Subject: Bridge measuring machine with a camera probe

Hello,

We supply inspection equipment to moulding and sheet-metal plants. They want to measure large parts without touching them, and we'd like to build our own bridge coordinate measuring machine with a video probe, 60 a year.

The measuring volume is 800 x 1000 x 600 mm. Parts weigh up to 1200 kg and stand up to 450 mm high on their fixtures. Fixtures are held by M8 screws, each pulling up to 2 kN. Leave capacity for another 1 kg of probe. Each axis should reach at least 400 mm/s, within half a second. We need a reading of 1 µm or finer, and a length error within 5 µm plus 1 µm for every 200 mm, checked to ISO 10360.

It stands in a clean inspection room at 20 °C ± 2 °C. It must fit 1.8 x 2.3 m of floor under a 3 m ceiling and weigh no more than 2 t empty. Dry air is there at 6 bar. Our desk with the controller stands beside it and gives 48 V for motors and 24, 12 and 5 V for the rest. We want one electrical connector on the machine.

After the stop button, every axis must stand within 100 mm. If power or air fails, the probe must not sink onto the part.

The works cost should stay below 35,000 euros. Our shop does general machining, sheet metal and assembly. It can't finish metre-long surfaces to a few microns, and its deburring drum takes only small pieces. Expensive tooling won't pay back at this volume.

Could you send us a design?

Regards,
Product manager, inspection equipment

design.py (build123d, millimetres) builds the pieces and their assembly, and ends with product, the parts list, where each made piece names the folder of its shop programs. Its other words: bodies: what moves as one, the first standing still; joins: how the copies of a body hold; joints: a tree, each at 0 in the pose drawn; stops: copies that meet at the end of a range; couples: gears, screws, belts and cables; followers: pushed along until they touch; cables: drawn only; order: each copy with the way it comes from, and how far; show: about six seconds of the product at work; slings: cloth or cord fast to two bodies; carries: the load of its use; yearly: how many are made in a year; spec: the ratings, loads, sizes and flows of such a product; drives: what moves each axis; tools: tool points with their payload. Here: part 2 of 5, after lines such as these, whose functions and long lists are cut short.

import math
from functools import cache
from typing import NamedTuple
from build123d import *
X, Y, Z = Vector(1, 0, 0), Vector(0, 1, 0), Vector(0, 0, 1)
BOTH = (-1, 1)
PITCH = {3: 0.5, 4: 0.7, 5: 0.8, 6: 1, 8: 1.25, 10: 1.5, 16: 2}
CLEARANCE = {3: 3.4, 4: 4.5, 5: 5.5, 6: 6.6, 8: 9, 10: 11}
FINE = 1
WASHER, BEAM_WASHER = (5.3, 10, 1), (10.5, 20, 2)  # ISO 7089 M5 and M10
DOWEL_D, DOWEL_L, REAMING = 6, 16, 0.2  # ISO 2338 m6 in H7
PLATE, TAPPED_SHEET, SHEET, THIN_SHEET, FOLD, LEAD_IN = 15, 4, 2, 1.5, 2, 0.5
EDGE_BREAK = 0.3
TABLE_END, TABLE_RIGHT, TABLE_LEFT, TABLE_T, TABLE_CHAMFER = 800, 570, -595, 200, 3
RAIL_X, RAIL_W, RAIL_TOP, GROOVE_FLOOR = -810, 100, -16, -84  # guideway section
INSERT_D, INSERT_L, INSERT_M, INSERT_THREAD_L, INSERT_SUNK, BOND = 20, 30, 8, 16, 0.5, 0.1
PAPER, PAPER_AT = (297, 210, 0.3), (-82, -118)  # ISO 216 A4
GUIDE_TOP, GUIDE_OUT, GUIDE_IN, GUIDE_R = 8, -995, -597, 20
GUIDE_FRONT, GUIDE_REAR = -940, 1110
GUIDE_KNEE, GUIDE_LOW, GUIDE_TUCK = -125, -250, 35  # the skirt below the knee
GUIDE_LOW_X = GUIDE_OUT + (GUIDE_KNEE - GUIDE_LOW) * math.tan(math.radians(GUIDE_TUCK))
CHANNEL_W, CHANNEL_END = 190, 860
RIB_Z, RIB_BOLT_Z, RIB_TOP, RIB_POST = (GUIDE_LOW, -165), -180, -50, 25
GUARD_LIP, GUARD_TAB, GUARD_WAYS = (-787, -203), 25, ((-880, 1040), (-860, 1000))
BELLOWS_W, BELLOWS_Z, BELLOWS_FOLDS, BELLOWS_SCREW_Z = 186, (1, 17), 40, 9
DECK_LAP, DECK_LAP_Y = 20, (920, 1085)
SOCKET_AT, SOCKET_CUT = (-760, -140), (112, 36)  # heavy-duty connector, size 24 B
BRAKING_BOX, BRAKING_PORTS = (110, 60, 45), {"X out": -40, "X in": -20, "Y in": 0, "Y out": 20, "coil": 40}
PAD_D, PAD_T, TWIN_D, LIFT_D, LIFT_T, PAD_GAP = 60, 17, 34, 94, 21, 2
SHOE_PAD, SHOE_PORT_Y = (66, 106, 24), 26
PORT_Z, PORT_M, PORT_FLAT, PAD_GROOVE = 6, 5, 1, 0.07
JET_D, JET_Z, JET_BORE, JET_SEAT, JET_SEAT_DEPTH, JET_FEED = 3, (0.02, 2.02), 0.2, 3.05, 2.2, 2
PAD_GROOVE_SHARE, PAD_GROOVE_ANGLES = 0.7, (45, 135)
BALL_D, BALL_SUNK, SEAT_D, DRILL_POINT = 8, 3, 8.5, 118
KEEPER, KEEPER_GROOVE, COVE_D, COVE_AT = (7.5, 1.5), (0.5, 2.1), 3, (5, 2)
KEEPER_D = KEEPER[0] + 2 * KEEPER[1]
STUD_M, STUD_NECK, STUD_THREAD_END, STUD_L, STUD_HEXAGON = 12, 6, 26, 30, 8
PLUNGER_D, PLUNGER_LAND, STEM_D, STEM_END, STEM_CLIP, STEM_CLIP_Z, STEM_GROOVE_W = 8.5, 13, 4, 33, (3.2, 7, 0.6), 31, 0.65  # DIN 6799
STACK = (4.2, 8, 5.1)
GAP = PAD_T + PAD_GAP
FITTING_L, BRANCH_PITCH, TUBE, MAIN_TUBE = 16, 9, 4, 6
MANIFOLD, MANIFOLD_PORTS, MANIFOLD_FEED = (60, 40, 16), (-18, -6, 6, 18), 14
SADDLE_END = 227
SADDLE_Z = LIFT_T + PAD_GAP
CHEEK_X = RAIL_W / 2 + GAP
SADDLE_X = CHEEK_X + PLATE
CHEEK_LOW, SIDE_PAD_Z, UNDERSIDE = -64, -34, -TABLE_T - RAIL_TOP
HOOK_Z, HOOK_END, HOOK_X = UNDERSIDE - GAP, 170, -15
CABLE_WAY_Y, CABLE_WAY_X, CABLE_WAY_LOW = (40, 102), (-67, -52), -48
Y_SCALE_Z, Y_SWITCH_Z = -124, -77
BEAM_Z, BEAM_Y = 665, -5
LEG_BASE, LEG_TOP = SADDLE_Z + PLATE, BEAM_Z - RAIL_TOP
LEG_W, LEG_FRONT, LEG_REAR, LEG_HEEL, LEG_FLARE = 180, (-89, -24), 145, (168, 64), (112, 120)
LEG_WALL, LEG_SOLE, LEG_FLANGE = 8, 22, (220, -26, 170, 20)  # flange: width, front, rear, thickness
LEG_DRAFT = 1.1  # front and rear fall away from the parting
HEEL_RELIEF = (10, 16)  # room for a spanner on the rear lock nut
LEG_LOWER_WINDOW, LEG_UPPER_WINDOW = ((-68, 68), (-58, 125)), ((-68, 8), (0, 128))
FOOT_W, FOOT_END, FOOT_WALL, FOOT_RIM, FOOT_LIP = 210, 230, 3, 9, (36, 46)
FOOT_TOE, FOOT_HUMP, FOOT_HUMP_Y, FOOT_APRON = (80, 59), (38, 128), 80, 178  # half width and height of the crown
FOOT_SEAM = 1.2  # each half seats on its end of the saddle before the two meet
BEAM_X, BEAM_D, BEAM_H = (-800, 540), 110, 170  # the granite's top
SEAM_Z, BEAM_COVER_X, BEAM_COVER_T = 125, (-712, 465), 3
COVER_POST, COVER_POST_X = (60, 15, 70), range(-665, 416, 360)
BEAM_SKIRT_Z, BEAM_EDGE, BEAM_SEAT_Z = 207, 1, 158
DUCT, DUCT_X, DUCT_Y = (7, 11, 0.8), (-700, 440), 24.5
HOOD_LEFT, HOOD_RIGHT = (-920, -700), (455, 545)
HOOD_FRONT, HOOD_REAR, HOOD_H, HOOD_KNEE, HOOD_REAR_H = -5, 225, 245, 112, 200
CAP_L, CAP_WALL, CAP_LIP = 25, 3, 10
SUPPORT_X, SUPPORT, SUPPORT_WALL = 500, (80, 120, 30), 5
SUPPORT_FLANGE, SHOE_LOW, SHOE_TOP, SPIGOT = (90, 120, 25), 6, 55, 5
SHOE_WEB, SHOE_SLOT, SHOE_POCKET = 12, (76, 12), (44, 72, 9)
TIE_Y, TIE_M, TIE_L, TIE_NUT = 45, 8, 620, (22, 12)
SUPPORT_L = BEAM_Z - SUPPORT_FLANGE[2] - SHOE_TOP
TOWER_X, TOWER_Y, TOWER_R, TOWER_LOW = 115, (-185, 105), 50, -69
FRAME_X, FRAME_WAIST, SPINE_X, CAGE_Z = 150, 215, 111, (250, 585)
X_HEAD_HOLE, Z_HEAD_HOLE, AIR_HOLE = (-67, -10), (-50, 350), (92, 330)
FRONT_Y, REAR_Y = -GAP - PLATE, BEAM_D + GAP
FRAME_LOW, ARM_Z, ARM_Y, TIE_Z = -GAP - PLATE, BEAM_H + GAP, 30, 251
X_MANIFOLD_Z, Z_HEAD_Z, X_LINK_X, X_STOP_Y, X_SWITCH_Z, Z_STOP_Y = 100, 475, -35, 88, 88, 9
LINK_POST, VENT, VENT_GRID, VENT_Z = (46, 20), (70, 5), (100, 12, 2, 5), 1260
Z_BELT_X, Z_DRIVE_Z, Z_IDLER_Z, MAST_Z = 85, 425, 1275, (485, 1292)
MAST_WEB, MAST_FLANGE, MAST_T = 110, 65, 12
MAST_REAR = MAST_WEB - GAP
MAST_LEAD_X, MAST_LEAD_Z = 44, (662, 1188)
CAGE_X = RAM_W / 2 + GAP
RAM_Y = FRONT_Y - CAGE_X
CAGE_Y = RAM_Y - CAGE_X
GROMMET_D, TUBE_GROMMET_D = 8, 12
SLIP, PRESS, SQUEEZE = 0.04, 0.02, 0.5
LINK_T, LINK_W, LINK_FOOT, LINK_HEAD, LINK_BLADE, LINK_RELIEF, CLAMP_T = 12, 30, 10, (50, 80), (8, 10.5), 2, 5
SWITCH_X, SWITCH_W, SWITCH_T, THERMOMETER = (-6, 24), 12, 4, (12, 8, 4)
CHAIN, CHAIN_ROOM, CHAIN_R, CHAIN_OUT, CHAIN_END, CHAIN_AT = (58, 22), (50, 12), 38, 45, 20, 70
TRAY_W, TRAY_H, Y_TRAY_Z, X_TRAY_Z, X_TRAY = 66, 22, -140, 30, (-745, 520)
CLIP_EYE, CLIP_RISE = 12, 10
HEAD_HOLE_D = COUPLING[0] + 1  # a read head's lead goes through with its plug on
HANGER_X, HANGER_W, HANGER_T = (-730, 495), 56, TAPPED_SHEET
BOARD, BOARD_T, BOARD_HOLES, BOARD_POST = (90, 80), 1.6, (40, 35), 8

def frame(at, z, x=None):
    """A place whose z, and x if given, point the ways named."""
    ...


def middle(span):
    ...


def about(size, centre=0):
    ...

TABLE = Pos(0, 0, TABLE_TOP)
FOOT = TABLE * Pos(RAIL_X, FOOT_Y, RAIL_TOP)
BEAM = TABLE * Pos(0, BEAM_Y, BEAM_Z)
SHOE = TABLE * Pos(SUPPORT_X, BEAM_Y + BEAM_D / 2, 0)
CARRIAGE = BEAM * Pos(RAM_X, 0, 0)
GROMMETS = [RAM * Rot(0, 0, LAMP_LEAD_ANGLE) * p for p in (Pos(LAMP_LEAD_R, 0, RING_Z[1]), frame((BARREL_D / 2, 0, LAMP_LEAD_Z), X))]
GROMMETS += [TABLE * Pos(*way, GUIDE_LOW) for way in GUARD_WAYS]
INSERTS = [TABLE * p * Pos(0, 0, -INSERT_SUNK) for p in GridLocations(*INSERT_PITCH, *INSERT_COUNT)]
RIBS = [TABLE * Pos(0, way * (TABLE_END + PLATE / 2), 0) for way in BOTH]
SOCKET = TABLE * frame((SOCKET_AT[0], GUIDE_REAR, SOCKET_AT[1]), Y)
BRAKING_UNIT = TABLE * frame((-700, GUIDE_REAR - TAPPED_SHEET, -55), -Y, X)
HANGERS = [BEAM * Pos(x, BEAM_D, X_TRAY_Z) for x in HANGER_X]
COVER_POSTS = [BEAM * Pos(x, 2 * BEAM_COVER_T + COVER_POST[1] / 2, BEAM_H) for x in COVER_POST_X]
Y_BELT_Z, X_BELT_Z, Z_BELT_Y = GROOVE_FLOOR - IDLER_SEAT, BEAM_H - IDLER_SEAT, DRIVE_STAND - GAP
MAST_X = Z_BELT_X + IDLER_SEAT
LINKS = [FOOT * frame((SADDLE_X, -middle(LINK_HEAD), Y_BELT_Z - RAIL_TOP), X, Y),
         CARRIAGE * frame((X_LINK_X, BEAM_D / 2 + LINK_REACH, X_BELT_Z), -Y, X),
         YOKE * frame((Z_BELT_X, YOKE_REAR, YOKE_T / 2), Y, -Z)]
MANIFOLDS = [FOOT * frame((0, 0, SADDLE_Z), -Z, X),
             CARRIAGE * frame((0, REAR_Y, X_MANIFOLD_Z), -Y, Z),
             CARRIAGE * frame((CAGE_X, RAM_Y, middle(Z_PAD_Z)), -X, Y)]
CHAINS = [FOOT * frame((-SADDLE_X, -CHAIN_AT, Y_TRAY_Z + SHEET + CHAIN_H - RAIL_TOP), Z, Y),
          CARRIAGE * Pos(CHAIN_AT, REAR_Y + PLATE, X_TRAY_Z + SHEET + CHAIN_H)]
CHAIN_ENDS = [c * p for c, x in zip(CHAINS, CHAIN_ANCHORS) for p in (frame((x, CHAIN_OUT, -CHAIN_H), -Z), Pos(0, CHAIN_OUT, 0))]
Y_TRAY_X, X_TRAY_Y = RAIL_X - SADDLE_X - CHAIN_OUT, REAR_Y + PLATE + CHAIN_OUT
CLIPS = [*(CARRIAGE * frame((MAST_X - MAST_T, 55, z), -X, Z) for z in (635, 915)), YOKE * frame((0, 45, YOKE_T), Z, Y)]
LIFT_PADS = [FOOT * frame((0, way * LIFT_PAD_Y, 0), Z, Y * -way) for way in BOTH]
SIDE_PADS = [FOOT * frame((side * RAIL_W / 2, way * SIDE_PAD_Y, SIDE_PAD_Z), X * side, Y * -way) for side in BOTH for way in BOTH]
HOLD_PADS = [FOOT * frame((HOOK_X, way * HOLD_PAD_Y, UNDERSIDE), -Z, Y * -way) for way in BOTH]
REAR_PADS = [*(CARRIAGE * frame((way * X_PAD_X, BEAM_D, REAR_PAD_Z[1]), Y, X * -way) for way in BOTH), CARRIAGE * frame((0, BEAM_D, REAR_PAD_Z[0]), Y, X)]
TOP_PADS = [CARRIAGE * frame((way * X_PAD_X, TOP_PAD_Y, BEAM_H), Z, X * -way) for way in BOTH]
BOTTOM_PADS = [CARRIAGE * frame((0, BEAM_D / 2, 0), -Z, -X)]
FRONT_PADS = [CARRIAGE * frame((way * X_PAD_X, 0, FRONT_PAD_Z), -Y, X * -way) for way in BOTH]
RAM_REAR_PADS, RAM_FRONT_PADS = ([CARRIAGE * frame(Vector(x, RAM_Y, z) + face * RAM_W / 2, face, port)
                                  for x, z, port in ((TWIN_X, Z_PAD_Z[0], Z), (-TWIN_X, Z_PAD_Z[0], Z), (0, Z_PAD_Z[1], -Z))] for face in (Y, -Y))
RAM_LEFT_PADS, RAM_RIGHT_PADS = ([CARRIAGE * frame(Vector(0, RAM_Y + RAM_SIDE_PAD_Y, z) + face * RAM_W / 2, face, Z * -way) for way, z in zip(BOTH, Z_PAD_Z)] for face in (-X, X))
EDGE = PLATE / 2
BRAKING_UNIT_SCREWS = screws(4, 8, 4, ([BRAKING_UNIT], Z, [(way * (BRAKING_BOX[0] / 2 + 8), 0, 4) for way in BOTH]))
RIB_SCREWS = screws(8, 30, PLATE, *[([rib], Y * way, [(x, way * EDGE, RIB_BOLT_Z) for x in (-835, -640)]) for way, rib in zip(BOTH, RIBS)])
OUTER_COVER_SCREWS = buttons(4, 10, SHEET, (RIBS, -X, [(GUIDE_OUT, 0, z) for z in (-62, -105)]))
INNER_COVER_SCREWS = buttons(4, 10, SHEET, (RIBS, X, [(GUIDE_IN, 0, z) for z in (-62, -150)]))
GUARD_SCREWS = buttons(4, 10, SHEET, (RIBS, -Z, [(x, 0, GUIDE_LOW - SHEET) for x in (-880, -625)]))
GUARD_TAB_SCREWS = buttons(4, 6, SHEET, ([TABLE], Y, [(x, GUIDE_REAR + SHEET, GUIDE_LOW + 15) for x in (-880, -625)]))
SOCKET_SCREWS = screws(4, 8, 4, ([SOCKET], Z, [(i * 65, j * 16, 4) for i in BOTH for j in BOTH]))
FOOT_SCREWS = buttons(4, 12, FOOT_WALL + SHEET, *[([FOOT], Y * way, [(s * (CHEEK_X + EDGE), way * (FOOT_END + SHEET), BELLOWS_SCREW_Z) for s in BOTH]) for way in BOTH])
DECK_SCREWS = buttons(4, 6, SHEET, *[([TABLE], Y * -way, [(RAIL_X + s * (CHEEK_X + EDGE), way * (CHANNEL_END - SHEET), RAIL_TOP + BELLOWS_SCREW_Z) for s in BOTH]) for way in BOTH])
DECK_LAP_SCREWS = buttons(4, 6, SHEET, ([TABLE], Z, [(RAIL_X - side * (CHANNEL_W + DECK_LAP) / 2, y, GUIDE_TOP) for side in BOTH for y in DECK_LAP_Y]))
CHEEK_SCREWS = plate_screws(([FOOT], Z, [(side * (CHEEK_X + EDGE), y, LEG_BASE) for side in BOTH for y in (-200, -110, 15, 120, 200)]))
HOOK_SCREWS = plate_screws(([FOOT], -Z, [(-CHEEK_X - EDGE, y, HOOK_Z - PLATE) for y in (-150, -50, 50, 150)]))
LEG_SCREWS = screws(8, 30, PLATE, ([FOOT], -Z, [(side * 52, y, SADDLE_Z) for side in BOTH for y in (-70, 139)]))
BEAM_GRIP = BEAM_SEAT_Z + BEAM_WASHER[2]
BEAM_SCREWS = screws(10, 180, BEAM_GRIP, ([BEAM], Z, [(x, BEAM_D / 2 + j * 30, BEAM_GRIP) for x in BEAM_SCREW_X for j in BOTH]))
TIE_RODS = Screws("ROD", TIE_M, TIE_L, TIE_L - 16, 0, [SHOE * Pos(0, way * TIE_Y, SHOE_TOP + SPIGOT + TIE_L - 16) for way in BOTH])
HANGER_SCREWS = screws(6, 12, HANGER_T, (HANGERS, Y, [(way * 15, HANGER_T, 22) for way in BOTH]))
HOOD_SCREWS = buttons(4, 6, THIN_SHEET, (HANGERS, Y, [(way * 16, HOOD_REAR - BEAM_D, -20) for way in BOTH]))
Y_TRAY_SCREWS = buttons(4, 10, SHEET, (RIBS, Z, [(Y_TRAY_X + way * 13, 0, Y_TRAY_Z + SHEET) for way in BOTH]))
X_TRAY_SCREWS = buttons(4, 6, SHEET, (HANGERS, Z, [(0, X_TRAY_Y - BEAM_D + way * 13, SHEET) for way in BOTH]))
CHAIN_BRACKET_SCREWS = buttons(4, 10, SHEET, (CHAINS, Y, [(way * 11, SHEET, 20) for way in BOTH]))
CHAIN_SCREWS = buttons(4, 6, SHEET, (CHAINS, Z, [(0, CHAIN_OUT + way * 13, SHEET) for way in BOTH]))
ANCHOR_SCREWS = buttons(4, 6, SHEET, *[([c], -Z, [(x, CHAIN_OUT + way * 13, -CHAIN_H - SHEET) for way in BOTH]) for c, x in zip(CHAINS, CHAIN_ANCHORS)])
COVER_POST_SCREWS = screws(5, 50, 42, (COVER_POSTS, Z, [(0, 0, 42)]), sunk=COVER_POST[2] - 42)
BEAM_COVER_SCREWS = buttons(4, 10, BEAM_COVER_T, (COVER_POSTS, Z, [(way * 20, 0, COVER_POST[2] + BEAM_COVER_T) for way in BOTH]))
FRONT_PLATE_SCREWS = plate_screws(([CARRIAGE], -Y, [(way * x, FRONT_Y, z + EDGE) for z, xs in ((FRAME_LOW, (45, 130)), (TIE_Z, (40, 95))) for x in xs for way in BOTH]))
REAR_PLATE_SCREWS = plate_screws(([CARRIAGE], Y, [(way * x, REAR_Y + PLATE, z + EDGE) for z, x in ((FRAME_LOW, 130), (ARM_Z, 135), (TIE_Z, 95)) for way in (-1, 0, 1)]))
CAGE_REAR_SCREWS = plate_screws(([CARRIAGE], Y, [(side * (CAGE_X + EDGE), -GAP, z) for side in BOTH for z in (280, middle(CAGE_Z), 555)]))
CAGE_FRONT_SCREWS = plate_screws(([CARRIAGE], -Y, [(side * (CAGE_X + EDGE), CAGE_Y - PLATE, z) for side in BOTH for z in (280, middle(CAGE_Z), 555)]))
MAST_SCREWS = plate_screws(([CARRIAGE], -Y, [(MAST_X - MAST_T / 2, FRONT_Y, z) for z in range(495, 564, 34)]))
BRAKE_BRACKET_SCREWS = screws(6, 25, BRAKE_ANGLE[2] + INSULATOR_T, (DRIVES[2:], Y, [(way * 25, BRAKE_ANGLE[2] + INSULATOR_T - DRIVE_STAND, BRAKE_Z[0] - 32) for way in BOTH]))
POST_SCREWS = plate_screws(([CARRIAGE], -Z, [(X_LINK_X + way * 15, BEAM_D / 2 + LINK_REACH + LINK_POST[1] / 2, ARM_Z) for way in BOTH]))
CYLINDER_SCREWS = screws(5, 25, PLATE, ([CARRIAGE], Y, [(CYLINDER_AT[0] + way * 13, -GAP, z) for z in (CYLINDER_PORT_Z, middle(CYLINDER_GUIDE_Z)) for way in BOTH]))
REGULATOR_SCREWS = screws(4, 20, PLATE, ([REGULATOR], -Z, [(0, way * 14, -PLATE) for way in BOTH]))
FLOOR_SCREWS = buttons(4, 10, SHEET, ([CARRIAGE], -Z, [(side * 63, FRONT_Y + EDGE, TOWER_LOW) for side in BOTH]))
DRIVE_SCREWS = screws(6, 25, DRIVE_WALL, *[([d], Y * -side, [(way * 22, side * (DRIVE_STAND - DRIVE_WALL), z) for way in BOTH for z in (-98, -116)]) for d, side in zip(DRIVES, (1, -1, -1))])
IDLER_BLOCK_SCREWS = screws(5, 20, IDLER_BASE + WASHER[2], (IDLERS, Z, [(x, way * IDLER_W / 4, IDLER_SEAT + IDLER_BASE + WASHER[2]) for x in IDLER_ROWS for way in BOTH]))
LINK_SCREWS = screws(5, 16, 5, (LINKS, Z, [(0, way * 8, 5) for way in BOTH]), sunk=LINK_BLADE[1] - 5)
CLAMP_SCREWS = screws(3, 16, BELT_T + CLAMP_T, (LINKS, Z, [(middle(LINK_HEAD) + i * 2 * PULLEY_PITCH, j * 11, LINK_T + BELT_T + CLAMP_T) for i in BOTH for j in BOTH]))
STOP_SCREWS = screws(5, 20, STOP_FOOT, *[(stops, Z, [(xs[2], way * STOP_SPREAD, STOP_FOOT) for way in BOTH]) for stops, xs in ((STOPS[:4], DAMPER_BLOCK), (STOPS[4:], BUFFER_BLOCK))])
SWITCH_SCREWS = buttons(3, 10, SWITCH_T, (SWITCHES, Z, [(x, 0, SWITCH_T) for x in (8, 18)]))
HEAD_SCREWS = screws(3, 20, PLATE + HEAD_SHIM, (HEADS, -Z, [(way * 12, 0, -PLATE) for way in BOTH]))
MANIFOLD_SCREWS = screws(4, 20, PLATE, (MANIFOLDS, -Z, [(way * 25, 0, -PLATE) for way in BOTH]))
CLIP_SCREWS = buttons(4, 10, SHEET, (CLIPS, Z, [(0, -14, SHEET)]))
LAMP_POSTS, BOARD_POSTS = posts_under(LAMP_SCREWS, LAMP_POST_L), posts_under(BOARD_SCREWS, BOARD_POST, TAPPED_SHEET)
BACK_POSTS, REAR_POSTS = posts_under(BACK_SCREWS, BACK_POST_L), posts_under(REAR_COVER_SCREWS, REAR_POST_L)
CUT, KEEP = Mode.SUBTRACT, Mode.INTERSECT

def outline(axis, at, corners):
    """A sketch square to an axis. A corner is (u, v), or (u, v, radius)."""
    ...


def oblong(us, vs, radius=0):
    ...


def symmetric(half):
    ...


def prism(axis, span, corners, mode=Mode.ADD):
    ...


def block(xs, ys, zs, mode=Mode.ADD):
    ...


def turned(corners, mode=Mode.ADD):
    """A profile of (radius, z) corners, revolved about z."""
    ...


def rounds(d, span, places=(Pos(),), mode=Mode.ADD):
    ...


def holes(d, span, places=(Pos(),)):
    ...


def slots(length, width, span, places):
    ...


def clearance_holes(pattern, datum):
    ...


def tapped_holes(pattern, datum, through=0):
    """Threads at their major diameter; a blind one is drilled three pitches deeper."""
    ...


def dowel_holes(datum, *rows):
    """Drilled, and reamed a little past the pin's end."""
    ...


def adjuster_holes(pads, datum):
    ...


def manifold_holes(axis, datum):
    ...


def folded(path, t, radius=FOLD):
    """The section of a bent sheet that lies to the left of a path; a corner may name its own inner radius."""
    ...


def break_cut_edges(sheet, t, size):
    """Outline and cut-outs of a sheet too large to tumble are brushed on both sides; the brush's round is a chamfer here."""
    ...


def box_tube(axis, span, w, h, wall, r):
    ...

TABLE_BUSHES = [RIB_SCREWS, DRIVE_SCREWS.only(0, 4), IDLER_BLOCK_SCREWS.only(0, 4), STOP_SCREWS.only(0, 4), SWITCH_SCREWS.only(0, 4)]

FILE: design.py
def make_granite_table():
    """Lapped slab whose left edge is the Y rail; the rail's front end has a lead-in for the pads."""
    (left, right), front, c = about(RAIL_W, RAIL_X), -TABLE_END, TABLE_CHAMFER
    with BuildPart() as table:
        prism("Y", about(2 * TABLE_END), [(left, -TABLE_T), (TABLE_RIGHT, -TABLE_T), (TABLE_RIGHT, 0), (TABLE_LEFT, 0), (TABLE_LEFT, GROOVE_FLOOR),
                                          (right, GROOVE_FLOOR), (right, RAIL_TOP), (left, RAIL_TOP)])
        chamfer(table.edges().group_by(Axis.Z)[-1] + table.edges().filter_by(Axis.Z).group_by(Axis.X)[-1], TABLE_CHAMFER)
        for x, way, low in ((left, 1, -TABLE_T), (right, -1, GROOVE_FLOOR)):
            prism("Z", (low, RAIL_TOP), [(x, front), (x + way * c, front), (x, front + c)], CUT)
        for z, way in ((-TABLE_T, 1), (RAIL_TOP, -1)):
            prism("X", (left, right), [(front, z), (front, z + way * c), (front + c, z)], CUT)
        dowel_holes(TABLE, "Y jack")
        holes(INSERT_D + 2 * BOND, (-INSERT_L, INSERT_SUNK), [TABLE.inverse() * p for p in INSERTS])
        for pattern in TABLE_BUSHES:
            tapped_holes(pattern, TABLE, through=pattern.depth)
    return table.part


INSERT_GROOVES, INSERT_GROOVE = (-12, -22), (3, 1)  # keys for the resin


def insert_profile():
    r = INSERT_D / 2
    return [(r - LEAD_IN, 0), (r, -LEAD_IN), (r, -INSERT_L)]


def make_table_insert():
    with BuildPart() as insert:
        turned([(0, 0), *insert_profile(), (0, -INSERT_L)])
        for z in INSERT_GROOVES:
            turned(oblong((INSERT_D / 2 - INSERT_GROOVE[1], INSERT_D), (z - INSERT_GROOVE[0], z)), CUT)
        holes(INSERT_M, (-INSERT_THREAD_L, 0))
        holes(INSERT_M - PITCH[INSERT_M], (-INSERT_THREAD_L - 4, 0))
    return insert.part


def make_paper():
    with BuildPart() as paper:
        block(about(PAPER[0]), about(PAPER[1]), (0, PAPER[2]))
    return paper.part


# ---------------------------------------------------------------- Guideway cover

GUIDE_SPAN = (GUIDE_FRONT + SHEET, GUIDE_REAR - TAPPED_SHEET)


def make_cover_rib():
    """Bolts to the table's end, and carries both covers, the floor and the chain tray."""
    outer, inner, (low, high) = GUIDE_OUT + SHEET, GUIDE_IN - SHEET, RIB_Z
    shelf = about(TRAY_W + 6, Y_TRAY_X)
    with BuildPart() as rib:
        prism("Y", about(PLATE), [(GUIDE_LOW_X + 8, low, 5), (inner, low, 2), (inner, RIB_TOP, 2), (inner - RIB_POST, RIB_TOP, 2), (inner - RIB_POST, high, 8),
                                  (shelf[1] + 25, high, 8), (shelf[1], Y_TRAY_Z, 2), (shelf[0], Y_TRAY_Z, 3), (shelf[0], RIB_TOP, 2), (outer, RIB_TOP, 2), (outer, GUIDE_KNEE + 5, 5)])
        clearance_holes(RIB_SCREWS.only(0, 2), RIBS[0])
        for pattern in (OUTER_COVER_SCREWS, INNER_COVER_SCREWS, GUARD_SCREWS, Y_TRAY_SCREWS):
            tapped_holes(pattern.only(0, 2), RIBS[0])
    return rib.part


def make_outer_guide_cover(edge_break=EDGE_BREAK):
    with BuildPart() as cover:
        prism("Y", (GUIDE_SPAN[0] + 0.5, GUIDE_SPAN[1] - 0.5),
              folded([(RAIL_X - CHANNEL_W / 2, GUIDE_TOP), (GUIDE_OUT, GUIDE_TOP, GUIDE_R - SHEET), (GUIDE_OUT, GUIDE_KNEE), (GUIDE_LOW_X, GUIDE_LOW)], SHEET))
        clearance_holes(OUTER_COVER_SCREWS, TABLE)
        clearance_holes(DECK_LAP_SCREWS.only(2), TABLE)
        break_cut_edges(cover, SHEET, edge_break)
    return cover.part


def make_inner_guide_cover(edge_break=EDGE_BREAK):
    with BuildPart() as cover:
        prism("Y", GUIDE_SPAN, folded([(GUIDE_IN, GUIDE_LOW), (GUIDE_IN, GUIDE_TOP), (RAIL_X + CHANNEL_W / 2, GUIDE_TOP)], SHEET))
        prism("X", (GUIDE_IN - SHEET, GUIDE_IN), oblong(about(2 * TABLE_END + 2), (GUIDE_LOW - 10, -40), 4), CUT)
        clearance_holes(INNER_COVER_SCREWS, TABLE)
        clearance_holes(DECK_LAP_SCREWS.only(0, 2), TABLE)
        break_cut_edges(cover, SHEET, edge_break)
    return cover.part


def deck(way, end, span, top):
    """Closes the channel beyond the bellows, whose frame is screwed to its lip."""
    path = [(end, top), (way * CHANNEL_END, top), (way * CHANNEL_END, RAIL_TOP)]
    with BuildPart() as plate:
        prism("X", span, folded(path[::way], TAPPED_SHEET, TAPPED_SHEET))
        for pattern in (DECK_SCREWS, DECK_LAP_SCREWS):
            tapped_holes(pattern, TABLE, through=TAPPED_SHEET)
    return plate.part


def make_front_deck():
    return deck(-1, GUIDE_SPAN[0], (RAIL_X - CHANNEL_W / 2 + 0.5, RAIL_X + CHANNEL_W / 2), GUIDE_TOP)


def make_rear_deck():
    """Laps under both covers, which are screwed to it."""
    return deck(1, GUIDE_SPAN[1], about(CHANNEL_W + 2 * DECK_LAP, RAIL_X), GUIDE_TOP - SHEET)


GUIDE_SECTION = [(GUIDE_IN, GUIDE_LOW, 2), (GUIDE_IN, GUIDE_TOP, FOLD + SHEET), (GUIDE_OUT, GUIDE_TOP, GUIDE_R), (GUIDE_OUT, GUIDE_KNEE, FOLD + SHEET), (GUIDE_LOW_X, GUIDE_LOW, 2)]


def make_front_end_plate(edge_break=EDGE_BREAK):
    with BuildPart() as plate:
        prism("Y", (GUIDE_FRONT, GUIDE_SPAN[0]), GUIDE_SECTION)
        break_cut_edges(plate, SHEET, edge_break)
    return plate.part


def make_rear_end_plate(edge_break=EDGE_BREAK):
    span = (GUIDE_SPAN[1], GUIDE_REAR)
    with BuildPart() as plate:
        prism("Y", span, GUIDE_SECTION)
        block((GUIDE_OUT, GUIDE_IN), span, (GUIDE_LOW, GUIDE_LOW + FOLD + 1), CUT)
        prism("Y", span, oblong(about(SOCKET_CUT[0], SOCKET_AT[0]), about(SOCKET_CUT[1], SOCKET_AT[1]), 3), CUT)
        for pattern in (SOCKET_SCREWS, GUARD_TAB_SCREWS, BRAKING_UNIT_SCREWS, BOARD_POSTS.only(0, 4)):
            tapped_holes(pattern, TABLE, through=TAPPED_SHEET)
        break_cut_edges(plate, TAPPED_SHEET, edge_break)
    return plate.part


def make_guide_floor(edge_break=EDGE_BREAK):
    """Keeps hands from the Y drive and the saddle; its lip runs up to the table beside the stand."""
    low, rear, (lip, top) = GUIDE_LOW - SHEET, GUIDE_REAR + SHEET, GUARD_LIP
    with BuildPart() as floor:
        prism("X", (GUIDE_LOW_X, GUIDE_IN), folded([(GUIDE_FRONT, low), (rear, low), (rear, GUIDE_LOW + GUARD_TAB)], SHEET))
        block((lip - 10, GUIDE_IN), about(2 * TABLE_END), (low, GUIDE_LOW), CUT)
        prism("Y", about(2 * TABLE_END - 10), folded([(lip - 10, low), (lip, low), (lip, top)], SHEET))
        for d, grommet in zip((GROMMET_D, TUBE_GROMMET_D), GROMMETS[2:]):
            holes(d, (-SHEET, 0), [TABLE.inverse() * grommet])
        for pattern in (GUARD_SCREWS, GUARD_TAB_SCREWS):
            clearance_holes(pattern, TABLE)
        break_cut_edges(floor, SHEET, edge_break)
    return floor.part


def make_base_connector():
    with BuildPart() as socket:
        prism("Z", (0, 4), oblong(about(140), about(43), 4))
        prism("Z", (4, 29), oblong(about(120), about(43), 5))
        prism("Z", (-14, 0), oblong(about(SOCKET_CUT[0] - 2), about(SOCKET_CUT[1] - 2), 3))
        prism("Z", (16, 29), oblong(about(SOCKET_CUT[0]), about(SOCKET_CUT[1]), 3), CUT)
        for x in range(-45, 46, 18):
            block(about(15, x), about(28), (16, 26))
        clearance_holes(SOCKET_SCREWS, SOCKET)
    return socket.part


def make_braking_unit():
    """Without coil current its relays take the Y and X motors off their amplifiers, and close their windings through resistors."""
    length, width, height = BRAKING_BOX
    with BuildPart() as unit:
        prism("Z", (0, 4), oblong(about(length + 30), about(width), 4))
        prism("Z", (4, height), oblong(about(length), about(width), 4))
        holes(6, (height - 8, height), [Pos(x, 0) for x in BRAKING_PORTS.values()])
        clearance_holes(BRAKING_UNIT_SCREWS, BRAKING_UNIT)
    return unit.part


def make_bellows(length):
    """Pleated fabric between two end frames, along y from 0."""
    low, high = BELLOWS_Z
    step, skin = (length - 2 * SHEET) / (2 * BELLOWS_FOLDS), 0.8
    ridge = [(SHEET + k * step, low + 1 + skin if k % 2 else high) for k in range(2 * BELLOWS_FOLDS + 1)]
    with BuildPart() as bellows:
        prism("X", about(BELLOWS_W), ridge + [(y, z - skin) for y, z in reversed(ridge)])
        for y in (0, length - SHEET):
            block(about(BELLOWS_W), (y, y + SHEET), BELLOWS_Z)
            holes(CLEARANCE[4], (y, y + SHEET), [frame((side * (CHEEK_X + EDGE), 0, BELLOWS_SCREW_Z), Y) for side in BOTH])
    return bellows.part


# ---------------------------------------------------------------- Air bearings

SEAT_DEPTH = BALL_SUNK + BALL_D / 2 / math.sin(math.radians(DRILL_POINT / 2))


def drilled(d, depth, mouth):
    """A blind hole with the drill's point at the depth given."""
    point = d / 2 / math.tan(math.radians(DRILL_POINT / 2))
    holes(d, (point - depth, 0), [mouth])
    with Locations(mouth * frame((0, 0, point - depth), -Z)):
        Cone(d / 2, d / 200, 0.99 * point, align=(Align.CENTER, Align.CENTER, Align.MIN), mode=CUT)


def ball_seat(back):
    """A cone that centres the ball, and the groove of the O-ring that keeps it there."""
    drilled(SEAT_D, SEAT_DEPTH, Pos(0, 0, back))
    holes(KEEPER_D, KEEPER_GROOVE, [Pos(0, 0, back - BALL_SUNK)])


def make_keeper():
    bore, cord = KEEPER
    with BuildPart() as ring:
        Torus((bore + cord) / 2, cord / 2)
    return ring.part


def pad_profile(d, t):
    return [(d / 4, t), (d / 2, 12), (d / 2, 0)]


def jet_seat(y=0):
    """The jet is bonded in on a setting mandrel."""
    holes(JET_SEAT, (0, JET_SEAT_DEPTH), [Pos(0, y)])
    holes(JET_FEED, (0, PORT_Z), [Pos(0, y)])


def air_groove(length, place):
    """A fine vee of 90 degrees, which spreads the air and holds too little of it to make the pad hammer."""
    with Locations(place * Rot(45, 0, 0)):
        Box(length, PAD_GROOVE * math.sqrt(2), PAD_GROOVE * math.sqrt(2), mode=CUT)


def make_jet():
    with BuildPart() as jet:
        rounds(JET_D, JET_Z)
        holes(JET_BORE, JET_Z)
    return jet.part


def round_pad(d, t):
    """Air enters at a flat on the rim, and leaves by a jet into two crossed grooves. The face is lapped after anodising, and grooved last."""
    port = frame((d / 2 - PORT_FLAT, 0, PORT_Z), X)
    with BuildPart() as pad:
        turned([(0, t), *pad_profile(d, t), (0, 0)])
        ball_seat(t)
        block((d / 2 - PORT_FLAT, d), about(d), (0, t), CUT)
        drilled(PORT_M - PITCH[PORT_M], d / 2 - PORT_FLAT + 2.5, port)
        holes(PORT_M, (-7, 0), [port])
        jet_seat()
        for angle in PAD_GROOVE_ANGLES:
            air_groove(PAD_GROOVE_SHARE * d, Rot(0, 0, angle))
    return pad.part


def make_air_pad():
    return round_pad(PAD_D, PAD_T)


def make_twin_pad():
    return round_pad(TWIN_D, PAD_T)


def make_lift_pad():
    return round_pad(LIFT_D, LIFT_T)


SHOE_GROOVES = [(length, way * SHOE_PORT_Y, angle) for way in BOTH for length, angle in ((56, 0), (44, 90))]


def make_shoe_pad():
    """A jet with its own grooves on each side of the ball, so that it flies level."""
    with BuildPart() as pad:
        prism("Z", (0, PAD_T), oblong(about(SHOE_PAD[0]), about(SHOE_PAD[1]), SHOE_PAD[2]))
        ball_seat(PAD_T)
        for way in BOTH:
            port = Pos(0, way * SHOE_PORT_Y, PAD_T)
            drilled(PORT_M - PITCH[PORT_M], PAD_T - 4, port)
            holes(PORT_M, (-7, 0), [port])
            jet_seat(way * SHOE_PORT_Y)
        for length, y, angle in SHOE_GROOVES:
            air_groove(length, Pos(0, y) * Rot(0, 0, angle))
    return pad.part


def ball_end(shank):
    """A ball at the origin on a turned shank, with the cove for a pad's O-ring."""
    Sphere(BALL_D / 2, arc_size2=0, align=(Align.CENTER, Align.CENTER, Align.MAX))
    turned([(0, 0), (BALL_D / 2, 0), *shank, (0, shank[-1][1])])
    with Locations((0, 0, COVE_AT[1])):
        Torus(COVE_AT[0], COVE_D / 2, mode=CUT)


STUD_THREAD = [(STUD_M / 2, STUD_NECK), (STUD_M / 2, STUD_THREAD_END - FINE), (STUD_M / 2 - FINE, STUD_THREAD_END)]
PLUNGER_HEAD = [(BALL_D / 2, STUD_NECK - 2), ((PLUNGER_D - SLIP) / 2, STUD_NECK - 1), ((PLUNGER_D - SLIP) / 2, PLUNGER_LAND)]
PLUNGER_STEM = [(STEM_D / 2, PLUNGER_LAND), (STEM_D / 2, STEM_END - 0.3), (STEM_D / 2 - 0.3, STEM_END)]
PLUNGER_BORES = [(STEM_D + 0.1, STUD_L), (PLUNGER_D - REAMING, PLUNGER_LAND + STACK[2]), (PLUNGER_D, PLUNGER_LAND + 2)]


def make_adjuster():
    """M12 x 1 stud with a ball at the origin, and a hexagon that a spanner reaches from the side."""
    with BuildPart() as stud:
        ball_end([(BALL_D / 2, STUD_NECK - 2), *STUD_THREAD])
        hexagon(STUD_HEXAGON, (STUD_THREAD_END, STUD_L))
    return stud.part


def make_preload_screw():
    """A hollow adjuster: its disc springs press a plunger onto the pad."""
    with BuildPart() as stud:
        turned([(0, STUD_NECK - LEAD_IN), (STUD_M / 2 - LEAD_IN, STUD_NECK - LEAD_IN), *STUD_THREAD, (0, STUD_THREAD_END)])
        hexagon(STUD_HEXAGON, (STUD_THREAD_END, STUD_L))
        for d, end in PLUNGER_BORES:
            holes(d, (0, end))
    return stud.part


def make_plunger():
    with BuildPart() as plunger:
        ball_end(PLUNGER_HEAD + PLUNGER_STEM)
        turned(oblong((STEM_CLIP[0] / 2, STEM_D), (STEM_CLIP_Z, STEM_CLIP_Z + STEM_GROOVE_W)), CUT)
    return plunger.part


def make_stem_clip():
    groove, outside, thick = STEM_CLIP
    with BuildPart() as clip:
        rounds(outside, (0, thick))
        holes(groove, (0, thick))
        block((0, outside), about(0.85 * groove), (0, thick), CUT)
    return clip.part


def make_fitting(*outlets):
    with BuildPart() as fitting:
        rounds(PORT_M, (-4, 0))
        hexagon(8, (0, 4))
        with BuildSketch(Plane.XY.offset(4)):
            if len(outlets) > 1:
                SlotCenterToCenter(outlets[-1] - outlets[0], 8)
            else:
                Circle(4)
        extrude(amount=FITTING_L - 4)
        holes(TUBE, (5, FITTING_L), [Pos(x, 0) for x in outlets])
        holes(2, (-4, 7))
        block((outlets[0] - 1, outlets[-1] + 1), about(2.4), (5, 7), CUT)
    return fitting.part


def make_coupling(size, bore):
    """Both halves, mated, as one sleeve on their lead."""
    with BuildPart() as coupling:
        rounds(size[0], about(size[1]))
        chamfer(coupling.edges().filter_by(GeomType.CIRCLE), 1)
        holes(bore, about(size[1]))
    return coupling.part


def make_manifold():
    """Eight push-in outlets for 4 mm tube, and in its back two ports for 6 mm tube and a ninth outlet, plugged unless used."""
    length, width, height = MANIFOLD
    with BuildPart() as manifold:
        block(about(length), about(width), (0, height))
        holes(TUBE, about(width), [frame((x, 0, height / 2), Y) for x in MANIFOLD_PORTS])
        holes(MAIN_TUBE + 1, about(42), [frame((0, 0, height / 2), X)])
        holes(MAIN_TUBE, (0, height / 2), [Pos(way * MANIFOLD_FEED, 0) for way in BOTH])
        holes(TUBE, (0, height / 2))
        tapped_holes(MANIFOLD_SCREWS.only(0, 2), MANIFOLDS[0], through=MANIFOLD_SCREWS.depth)
    return manifold.part


# ---------------------------------------------------------------- Bridge

def make_saddle_plate():
    span = (SADDLE_Z, LEG_BASE)
    with BuildPart() as plate:
        block(about(2 * SADDLE_X), about(2 * SADDLE_END), span)
        prism("Z", span, oblong(CABLE_WAY_X, CABLE_WAY_Y, 5.5), CUT)
        adjuster_holes(LIFT_PADS, FOOT)
        manifold_holes(0, FOOT)
        clearance_holes(CHEEK_SCREWS, FOOT)
        clearance_holes(LEG_SCREWS, FOOT)
        dowel_holes(FOOT, "cheeks", "leg")
    return plate.part


def make_inner_cheek():
    with BuildPart() as cheek:
        block((CHEEK_X, SADDLE_X), about(2 * SADDLE_END), (CHEEK_LOW, SADDLE_Z))
        adjuster_holes(SIDE_PADS[2:], FOOT)
        dowel_holes(FOOT, "cheeks")
        for pattern in (CHEEK_SCREWS, FOOT_SCREWS):
            tapped_holes(pattern, FOOT)
        tapped_holes(LINK_SCREWS.only(0, 2), FOOT, through=PLATE)
    return cheek.part


def make_outer_cheek():
    span = (-SADDLE_X, -CHEEK_X)
    with BuildPart() as cheek:
        prism("X", span, symmetric([(HOOK_END, HOOK_Z), (SADDLE_END, Y_SWITCH_Z - SWITCH_W), (SADDLE_END, SADDLE_Z)]))
        prism("X", span, oblong(CABLE_WAY_Y, (CABLE_WAY_LOW, -10), 7), CUT)
        for way in BOTH:
            prism("X", span, oblong(about(100, way * 95), (-170, -90), 15), CUT)
        adjuster_holes(SIDE_PADS[:2], FOOT)
        dowel_holes(FOOT, "cheeks")
        clearance_holes(HEAD_SCREWS.only(0, 2), FOOT)
        for pattern in (CHEEK_SCREWS, FOOT_SCREWS, HOOK_SCREWS):
            tapped_holes(pattern, FOOT)
        tapped_holes(CHAIN_BRACKET_SCREWS.only(0, 2), FOOT, through=PLATE)
    return cheek.part


def make_hold_down_bar():
    with BuildPart() as bar:
        block((-SADDLE_X, HOOK_X + 20), about(2 * HOOK_END), (HOOK_Z - PLATE, HOOK_Z))
        adjuster_holes(HOLD_PADS, FOOT)
        clearance_holes(HOOK_SCREWS, FOOT)
    return bar.part


def drafted(span, section, mode=Mode.ADD):
    """A body across the parting at x = 0; section(more) gives its outline, grown by the draft."""
    slope = math.tan(math.radians(LEG_DRAFT))
    crown = slope * max(map(abs, span))
    loft([outline("X", x, section(crown - slope * abs(x))) for x in (span[0], 0, span[1])], ruled=True, mode=mode)


def leg_front(z):
    return LEG_FRONT[0] + (LEG_FRONT[1] - LEG_FRONT[0]) * (z - LEG_BASE) / (LEG_TOP - LEG_FLANGE[3] - LEG_BASE)


def leg_side(more, low=LEG_BASE):
    """The drive leg from the side: a raked front, and a rear that flares into the heel."""
    high, heel, knee = LEG_TOP - 5, LEG_HEEL[0] + more, LEG_BASE + HEEL_RELIEF[1]
    return [(leg_front(low) - more, low), (heel - (knee - low) * HEEL_RELIEF[0] / HEEL_RELIEF[1], low), (heel, knee), (heel, LEG_HEEL[1]),
            (LEG_REAR + more, *LEG_FLARE), (LEG_REAR + more, high), (leg_front(high) - more, high)]


def leg_body(stock=0):
    """The outside of the casting; stock stands on its two machined ends."""
    width, front, rear, thick = LEG_FLANGE
    with BuildPart() as body:
        drafted(about(LEG_W), lambda more: leg_side(more, LEG_BASE - (stock and stock + more)))
        drafted(about(width), lambda more: oblong((front - more, rear + more), (LEG_TOP - thick - more, LEG_TOP + (stock and stock + more))))
    return body.part


def leg_room(prints=0):
    """The cored room, with a window through each end."""
    low, high = LEG_BASE + LEG_SOLE, LEG_TOP - LEG_FLANGE[3]
    with BuildPart() as room:
        drafted(about(LEG_W - 2 * LEG_WALL), lambda more: [
            (leg_front(low) + LEG_WALL - more, low, 5), (LEG_HEEL[0] - LEG_WALL + more, low, 5), (LEG_REAR - LEG_WALL + more, *LEG_FLARE),
            (LEG_REAR - LEG_WALL + more, high, 5), (leg_front(high) + LEG_WALL - more, high, 5)])
        sides = room.edges().group_by(Axis.X)
        fillet(sides[0] + sides[-1], 4)
        for (xs, ys), zs in ((LEG_LOWER_WINDOW, (LEG_BASE - 1 - prints, low + 5)), (LEG_UPPER_WINDOW, (high - 5, LEG_TOP + 1 + prints))):
            drafted(xs, lambda more: oblong((ys[0] - more, ys[1] + more), (zs[0] - more, zs[1] + more)))
    return room.part


def make_drive_leg():
    body, room = leg_body(), leg_room()
    with BuildPart() as leg:
        add(body)
        for edge in leg.edges().group_by(Axis.Z)[-1]:  # the milled top's edges are broken
            with Locations(frame(edge @ 0.5, edge % 0.5, Z) * Rot(0, 0, 45)):
                Box(EDGE_BREAK * math.sqrt(2), EDGE_BREAK * math.sqrt(2), 2 * edge.length, mode=CUT)
        add(room, mode=CUT)
        tapped_holes(LEG_SCREWS, FOOT, through=LEG_SOLE + 1)
        tapped_holes(BEAM_SCREWS.only(0, 4), FOOT, through=LEG_FLANGE[3] + 1)
        dowel_holes(FOOT, "leg", "beam left")
    return leg.part


def foot_cover(way):
    """Half of the flared foot: a lip round the leg, and a hump that falls to the toe."""
    def section(y, less):
        share = (y - FOOT_HUMP_Y) / (FOOT_END - FOOT_HUMP_Y) if y > FOOT_HUMP_Y else 0
        half, top = (a + (b - a) * share for a, b in zip(FOOT_HUMP, FOOT_TOE))
        side = FOOT_W / 2 - (less and FOOT_RIM)
        return outline("Y", way * y, symmetric([(side, FOOT_LIP[0] - less), (side, FOOT_LIP[1] - less / 2, 12 - less), (half - less / 3, top - less, 35 - less)]))

    with BuildPart() as cover:
        loft([section(y, 0) for y in (FOOT_SEAM / 2, FOOT_HUMP_Y, FOOT_END)], ruled=True)
        loft([section(y, FOOT_WALL) for y in (0, FOOT_HUMP_Y, SADDLE_END)], ruled=True, mode=CUT)
        block(about(FOOT_APRON), (way * SADDLE_END, way * FOOT_END), (BELLOWS_Z[0], FOOT_LIP[0]))
        drafted(about(LEG_W + 2), lambda more: leg_side(more + 1, LEG_BASE - 5), CUT)
        clearance_holes(FOOT_SCREWS, FOOT)
    return cover.part


def make_front_foot_cover():
    return foot_cover(-1)


def make_rear_foot_cover():
    return foot_cover(1)


def support_outline(less=0):
    width, depth, radius = SUPPORT
    return oblong(about(width - 2 * less), about(depth - 2 * less), radius - less)


def make_support_leg():
    with BuildPart() as leg:
        box_tube("Z", (0, SUPPORT_L), *SUPPORT[:2], SUPPORT_WALL, SUPPORT[2])
    return leg.part


def make_shoe():
    """Houses the support pad; spanners reach the adjuster and its lock nut through the slot."""
    web = GAP + SHOE_WEB
    with BuildPart() as shoe:
        prism("Z", (SHOE_LOW, SHOE_TOP), support_outline())
        prism("Z", (SHOE_TOP, SHOE_TOP + SPIGOT), support_outline(SUPPORT_WALL + 0.3))
        prism("Z", (SHOE_LOW, GAP), oblong(about(SHOE_PAD[0] + 0.6), about(SHOE_PAD[1] + 0.6), SHOE_PAD[2]), CUT)
        prism("Z", (web, SHOE_TOP + SPIGOT), oblong(about(SHOE_POCKET[0]), about(SHOE_POCKET[1]), SHOE_POCKET[2]), CUT)
        slots(*SHOE_SLOT, (SHOE_POCKET[0] / 2 - SHOE_POCKET[2], SUPPORT[0] / 2), [frame((0, 0, web + 1 + SHOE_SLOT[1] / 2), -X)])
        holes(STUD_M, (GAP, web))
        slots(BRANCH_PITCH + 13, 13, (GAP, web), [Pos(0, way * SHOE_PORT_Y) for way in BOTH])
        tapped_holes(TIE_RODS, SHOE)
    return shoe.part


FLANGE = SHOE * Pos(0, 0, BEAM_Z)

def make_support_flange():
    width, depth, thick = SUPPORT_FLANGE
    ties = [Pos(0, way * TIE_Y) for way in BOTH]
    with BuildPart() as flange:
        prism("Z", (-thick, 0), oblong(about(width), about(depth), 2))
        prism("Z", (-thick - SPIGOT, -thick), support_outline(SUPPORT_WALL + 0.3))
        holes(CLEARANCE[TIE_M], (-thick - SPIGOT, 0), [*ties, Pos(0, -SHOE_PORT_Y)])
        holes(TIE_NUT[0], (-TIE_NUT[1], 0), ties)
        tapped_holes(BEAM_SCREWS.only(4), FLANGE, through=thick + SPIGOT)
        dowel_holes(FLANGE, "beam right")
    return flange.part


BEAM_BUSHES = [DRIVE_SCREWS.only(4, 8), IDLER_BLOCK_SCREWS.only(4, 8), STOP_SCREWS.only(4, 8), SWITCH_SCREWS.only(4, 8), HANGER_SCREWS, COVER_POST_SCREWS, BOARD_POSTS.only(4, 8)]


def make_granite_beam():
    """Lapped on four sides; the cover's skirt lies in a rebate of its front."""
    seam, rebate = SEAM_Z - 1, BEAM_COVER_T + 0.5
    with BuildPart() as beam:
        prism("X", BEAM_X, [(0, 0), (BEAM_D, 0), (BEAM_D, BEAM_H), (rebate, BEAM_H), (rebate, seam), (0, seam)])
        chamfer(beam.edges().filter_by(Axis.X).group_by(Axis.Y)[-1], BEAM_EDGE)
        clearance_holes(BEAM_SCREWS, BEAM)
        holes(BEAM_WASHER[1] + 1, (-BEAM_WASHER[2], BEAM_H - BEAM_GRIP), BEAM_SCREWS.on(BEAM))
        holes(TUBE + 3, (0, BEAM_H), [Pos(SUPPORT_X, BEAM_D / 2 - SHOE_PORT_Y)])
        dowel_holes(BEAM, "beam left", "beam right", "X jack")
        for pattern in BEAM_BUSHES:
            tapped_holes(pattern, BEAM, through=pattern.depth)
    return beam.part


def make_cover_post():
    width, depth, height = COVER_POST
    with BuildPart() as post:
        block(about(width), about(depth), (0, height))
        clearance_holes(COVER_POST_SCREWS.only(0, 1), COVER_POSTS[0])
        tapped_holes(BEAM_COVER_SCREWS.only(0, 2), COVER_POSTS[0])
    return post.part


def make_duct():
    """Keeps the far switch's lead and the support leg's tube out of the pads' track."""
    width, height, wall = DUCT
    with BuildPart() as duct:
        block(DUCT_X, about(width), (0, height))
        block(DUCT_X, about(width - 2 * wall), (wall, height - wall), CUT)
    return duct.part


def make_beam_cover(edge_break=EDGE_BREAK):
    """Its rear skirt guards the belt; the pad arm reaches in below it."""
    top = BEAM_H + COVER_POST[2] + BEAM_COVER_T
    with BuildPart() as cover:
        prism("X", BEAM_COVER_X, folded([(BEAM_D, BEAM_SKIRT_Z), (BEAM_D, top), (0, top), (0, SEAM_Z)], BEAM_COVER_T, BEAM_COVER_T))
        clearance_holes(BEAM_COVER_SCREWS, BEAM)
        break_cut_edges(cover, BEAM_COVER_T, edge_break)
    return cover.part


HOOD_PATH = [(HOOD_REAR, 0), (HOOD_REAR, HOOD_REAR_H), (HOOD_KNEE, HOOD_H), (HOOD_FRONT, HOOD_H), (HOOD_FRONT, 0)]


def hood(span, pattern, edge_break):
    with BuildPart() as cover:
        prism("X", span, folded(HOOD_PATH, THIN_SHEET))
        clearance_holes(pattern, BEAM)
        break_cut_edges(cover, THIN_SHEET, edge_break)
    return cover.part


def make_left_hood(edge_break=EDGE_BREAK):
    return hood(HOOD_LEFT, HOOD_SCREWS.only(0, 2), edge_break)


def make_right_hood(edge_break=EDGE_BREAK):
    return hood(HOOD_RIGHT, HOOD_SCREWS.only(2), edge_break)


def hood_outline(less):
    corners = folded(HOOD_PATH, less)[len(HOOD_PATH):]
    return [(y, z, max(FOLD + THIN_SHEET - less, 0.5) if z else 0) for y, z, _ in corners]


def make_hood_wall():
    """Closes a hood's inner end behind the beam, above the chain tray."""
    with BuildPart() as wall:
        prism("X", (0, THIN_SHEET), hood_outline(THIN_SHEET))
        block((0, THIN_SHEET), (BEAM_D + 4, HOOD_REAR), (X_TRAY_Z + TRAY_H + 4, HOOD_H), KEEP)
    return wall.part


def end_cap(way):
    """A shallow pan whose lip is bonded into its hood; x runs from the hood's end."""
    lip = THIN_SHEET + BOND
    with BuildPart() as cap:
        prism("X", (0, way * CAP_L), hood_outline(0))
        fillet(cap.edges().group_by(Axis.X)[0 if way < 0 else -1], FOLD)
        prism("X", (0, -way * CAP_LIP), hood_outline(lip))
        prism("X", (0, -way * CAP_LIP), hood_outline(lip + CAP_WALL), CUT)
        prism("X", (0, way * (CAP_L - CAP_WALL)), [(y, z or CAP_WALL, r) for y, z, r in hood_outline(lip + CAP_WALL)], CUT)
    return cap.part


def make_left_end_cap():
    return end_cap(-1)


def make_right_end_cap():
    return end_cap(1)


# ---------------------------------------------------------------- Cable ways

def tray_section(centre, floor):
    left, right = about(TRAY_W, centre)
    return folded([(left, floor + TRAY_H), (left, floor), (right, floor), (right, floor + TRAY_H)], SHEET)


def make_y_tray(edge_break=EDGE_BREAK):
    with BuildPart() as tray:
        prism("Y", about(2 * (TABLE_END + PLATE)), tray_section(Y_TRAY_X, Y_TRAY_Z))
        clearance_holes(Y_TRAY_SCREWS, TABLE)
        clearance_holes(ANCHOR_SCREWS.only(0, 2), TABLE)
        break_cut_edges(tray, SHEET, edge_break)
    return tray.part


def make_x_tray(edge_break=EDGE_BREAK):
    with BuildPart() as tray:
        prism("X", X_TRAY, tray_section(X_TRAY_Y, X_TRAY_Z))
        clearance_holes(X_TRAY_SCREWS, BEAM)
        clearance_holes(ANCHOR_SCREWS.only(2), BEAM)
        break_cut_edges(tray, SHEET, edge_break)
    return tray.part


def make_hanger():
    """Stands off the beam's back, and carries the chain tray and a hood."""
    reach = HOOD_REAR - THIN_SHEET - BEAM_D - HANGER_T
    with BuildPart() as hanger:
        prism("X", about(HANGER_W), folded([(0, 34), (0, -HANGER_T), (reach, -HANGER_T), (reach, -28)], HANGER_T, HANGER_T))
        clearance_holes(HANGER_SCREWS.only(0, 2), HANGERS[0])
        for pattern in (HOOD_SCREWS, X_TRAY_SCREWS):
            tapped_holes(pattern.only(0, 2), HANGERS[0], through=HANGER_T)
    return hanger.part


def make_chain_bracket():
    with BuildPart() as bracket:
        prism("X", about(2 * CHAIN_END), folded([(0, 30), (0, 0), (CHAIN_OUT + CHAIN[0] / 2, 0)], SHEET))
        clearance_holes(CHAIN_BRACKET_SCREWS.only(0, 2), CHAINS[0])
        clearance_holes(CHAIN_SCREWS.only(0, 2), CHAINS[0])
    return bracket.part


def make_chain_end():
    """The end link of an energy chain; the run between two ends flexes, and stands among the cables."""
    with BuildPart() as end:
        block(about(2 * CHAIN_END), about(CHAIN[0]), (-CHAIN[1], 0))
        block(about(2 * CHAIN_END), about(CHAIN_ROOM[0]), about(CHAIN_ROOM[1], -CHAIN[1] / 2), CUT)
        tapped_holes(CHAIN_SCREWS.only(0, 2), CHAIN_ENDS[1], through=CHAIN_SCREWS.depth)
    return end.part


def make_cable_clip():
    eye = [frame((0, 0, CLIP_RISE), X)]
    with BuildPart() as clip:
        block(about(10), (-20, 4), (0, SHEET))
        rounds(2 * CLIP_RISE - 2, about(10), eye)
        holes(CLIP_EYE, about(10), eye)
        clearance_holes(CLIP_SCREWS.only(0, 1), CLIPS[0])
    return clip.part


def make_junction_board():
    with BuildPart() as board:
        block(about(BOARD[0]), about(BOARD[1]), (0, BOARD_T))
        holes(3.2, (0, BOARD_T), [Pos(i * BOARD_HOLES[0], j * BOARD_HOLES[1]) for i in BOTH for j in BOTH])
    return board.part


# ---------------------------------------------------------------- Carriage

def make_front_plate():
    """Closes the ring round the beam, and carries the cage, the counterbalance and the Z drive."""
    span, low = (FRONT_Y, -GAP), TOWER_LOW + SHEET
    with BuildPart() as plate:
        prism("Y", span, symmetric([(SPINE_X, low), (SPINE_X, FRAME_LOW, 9), (FRAME_X, FRAME_LOW), (FRAME_X, FRAME_WAIST), (SPINE_X, FRAME_WAIST, 9), (SPINE_X, CAGE_Z[1])]))
        prism("Y", span, oblong(about(130), (10, 220), 20), CUT)
        for d, (x, z) in ((HEAD_HOLE_D, Z_HEAD_HOLE), (11, AIR_HOLE)):
            holes(d, span, [frame((x, 0, z), Y)])
        adjuster_holes(FRONT_PADS + RAM_REAR_PADS, CARRIAGE)
        dowel_holes(CARRIAGE, "front plate", "cage sides", "mast")
        for pattern in (FRONT_PLATE_SCREWS, CAGE_REAR_SCREWS, MAST_SCREWS, CYLINDER_SCREWS, REGULATOR_SCREWS, HEAD_SCREWS.only(2, 4)):
            clearance_holes(pattern, CARRIAGE)
        for pattern in (DRIVE_SCREWS.only(8), BRAKE_BRACKET_SCREWS):
            tapped_holes(pattern, CARRIAGE, through=PLATE)
        tapped_holes(FLOOR_SCREWS, CARRIAGE)
    return plate.part


def make_rear_plate():
    span = (REAR_Y, REAR_Y + PLATE)
    with BuildPart() as plate:
        prism("Y", span, symmetric([(FRAME_X, FRAME_LOW), (FRAME_X, FRAME_WAIST), (SPINE_X, FRAME_WAIST, 9), (SPINE_X, TIE_Z + PLATE)]))
        for side in BOTH:
            prism("Y", span, oblong(about(90, side * 85), (20, X_SWITCH_Z - SWITCH_W), 15), CUT)
        adjuster_holes(REAR_PADS, CARRIAGE)
        manifold_holes(1, CARRIAGE)
        clearance_holes(REAR_PLATE_SCREWS, CARRIAGE)
        dowel_holes(CARRIAGE, "rear plate")
        for pattern in (CHAIN_BRACKET_SCREWS.only(2), REAR_POSTS, BOARD_POSTS.only(8)):
            tapped_holes(pattern, CARRIAGE, through=PLATE)
    return plate.part


def cross_plate(half, z):
    block(about(2 * half), (-GAP, REAR_Y), (z, z + PLATE))
    for side in BOTH:
        prism("Z", (z, z + PLATE), oblong(about(half - 55, side * half / 2), (10, BEAM_D - 10), 15), CUT)
    for pattern in (FRONT_PLATE_SCREWS, REAR_PLATE_SCREWS):
        tapped_holes(pattern, CARRIAGE)
    dowel_holes(CARRIAGE, "front plate", "rear plate")


def make_bottom_plate():
    with BuildPart() as plate:
        cross_plate(FRAME_X, FRAME_LOW)
        adjuster_holes(BOTTOM_PADS, CARRIAGE)
    return plate.part


def make_top_plate():
    with BuildPart() as plate:
        cross_plate(SPINE_X, TIE_Z)
        holes(HEAD_HOLE_D, (TIE_Z, TIE_Z + PLATE), [Pos(*X_HEAD_HOLE)])
    return plate.part


def make_pad_arm():
    """Reaches in under the beam cover, with the two pads that carry the carriage."""
    with BuildPart() as arm:
        block(about(2 * FRAME_X), (ARM_Y, REAR_Y), (ARM_Z, ARM_Z + PLATE))
        adjuster_holes(TOP_PADS, CARRIAGE)
        tapped_holes(REAR_PLATE_SCREWS, CARRIAGE)
        clearance_holes(POST_SCREWS, CARRIAGE)
        dowel_holes(CARRIAGE, "rear plate")
    return arm.part


def make_link_post():
    """Stands on the pad arm, inside the beam cover."""
    with BuildPart() as post:
        block(about(LINK_POST[0]), (ARM_Z + PLATE - X_BELT_Z, LINK_W / 2), (-LINK_POST[1], 0))
        tapped_holes(POST_SCREWS, LINKS[1])
        tapped_holes(LINK_SCREWS.only(2, 4), LINKS[1])
    return post.part


def cage_side(side):
    span = (side * CAGE_X, side * (CAGE_X + PLATE))
    with BuildPart() as plate:
        block(span, (CAGE_Y, FRONT_Y), CAGE_Z)
        if side < 0:
            prism("X", span, oblong(about(72, RAM_Y), (320, 435), 12), CUT)
            clearance_holes(HEAD_SCREWS.only(4), CARRIAGE)
        else:
            for way in BOTH:
                prism("X", span, oblong(about(76, RAM_Y), about(65, middle(CAGE_Z) + way * 65), 12), CUT)
            manifold_holes(2, CARRIAGE)
        adjuster_holes(RAM_LEFT_PADS + RAM_RIGHT_PADS, CARRIAGE)
        dowel_holes(CARRIAGE, "cage sides", "cage front")
        for pattern in (CAGE_REAR_SCREWS, CAGE_FRONT_SCREWS):
            tapped_holes(pattern, CARRIAGE)
    return plate.part


def make_left_cage_plate():
    return cage_side(-1)


def make_right_cage_plate():
    return cage_side(1)


def make_front_cage_plate():
    span = (CAGE_Y - PLATE, CAGE_Y)
    with BuildPart() as plate:
        block(about(2 * (CAGE_X + PLATE)), span, CAGE_Z)
        prism("Y", span, oblong(about(90), about(195, middle(CAGE_Z)), 20), CUT)
        adjuster_holes(RAM_FRONT_PADS, CARRIAGE)
        dowel_holes(CARRIAGE, "cage front")
        clearance_holes(CAGE_FRONT_SCREWS, CARRIAGE)
    return plate.part


def make_mast():
    """A length of angle: its web carries the Z idler and both Z stops, its flange the tower."""
    back = MAST_X - MAST_T
    with BuildPart() as mast:
        block((back, MAST_X), (-GAP, MAST_REAR), MAST_Z)
        block((back, back + MAST_FLANGE), (MAST_REAR - MAST_T, MAST_REAR), MAST_Z)
        hidden = [p for s in (LINK_SCREWS.only(4), CLAMP_SCREWS.only(8)) for p in s.on(CARRIAGE) if p.position.X < Z_BELT_X]
        holes(11, (0, MAST_WEB), hidden)  # for the driver
        tapped_holes(MAST_SCREWS, CARRIAGE)
        dowel_holes(CARRIAGE, "mast", "Z jack")
        holes(11, (-MAST_T, 0), [frame((MAST_LEAD_X, MAST_REAR, z), Y) for z in MAST_LEAD_Z])  # for the switches' leads
        for pattern in (STOP_SCREWS.only(8), SWITCH_SCREWS.only(8), IDLER_BLOCK_SCREWS.only(8), CLIP_SCREWS.only(0, 2), BACK_POSTS):
            tapped_holes(pattern, CARRIAGE, through=MAST_T)
    return mast.part
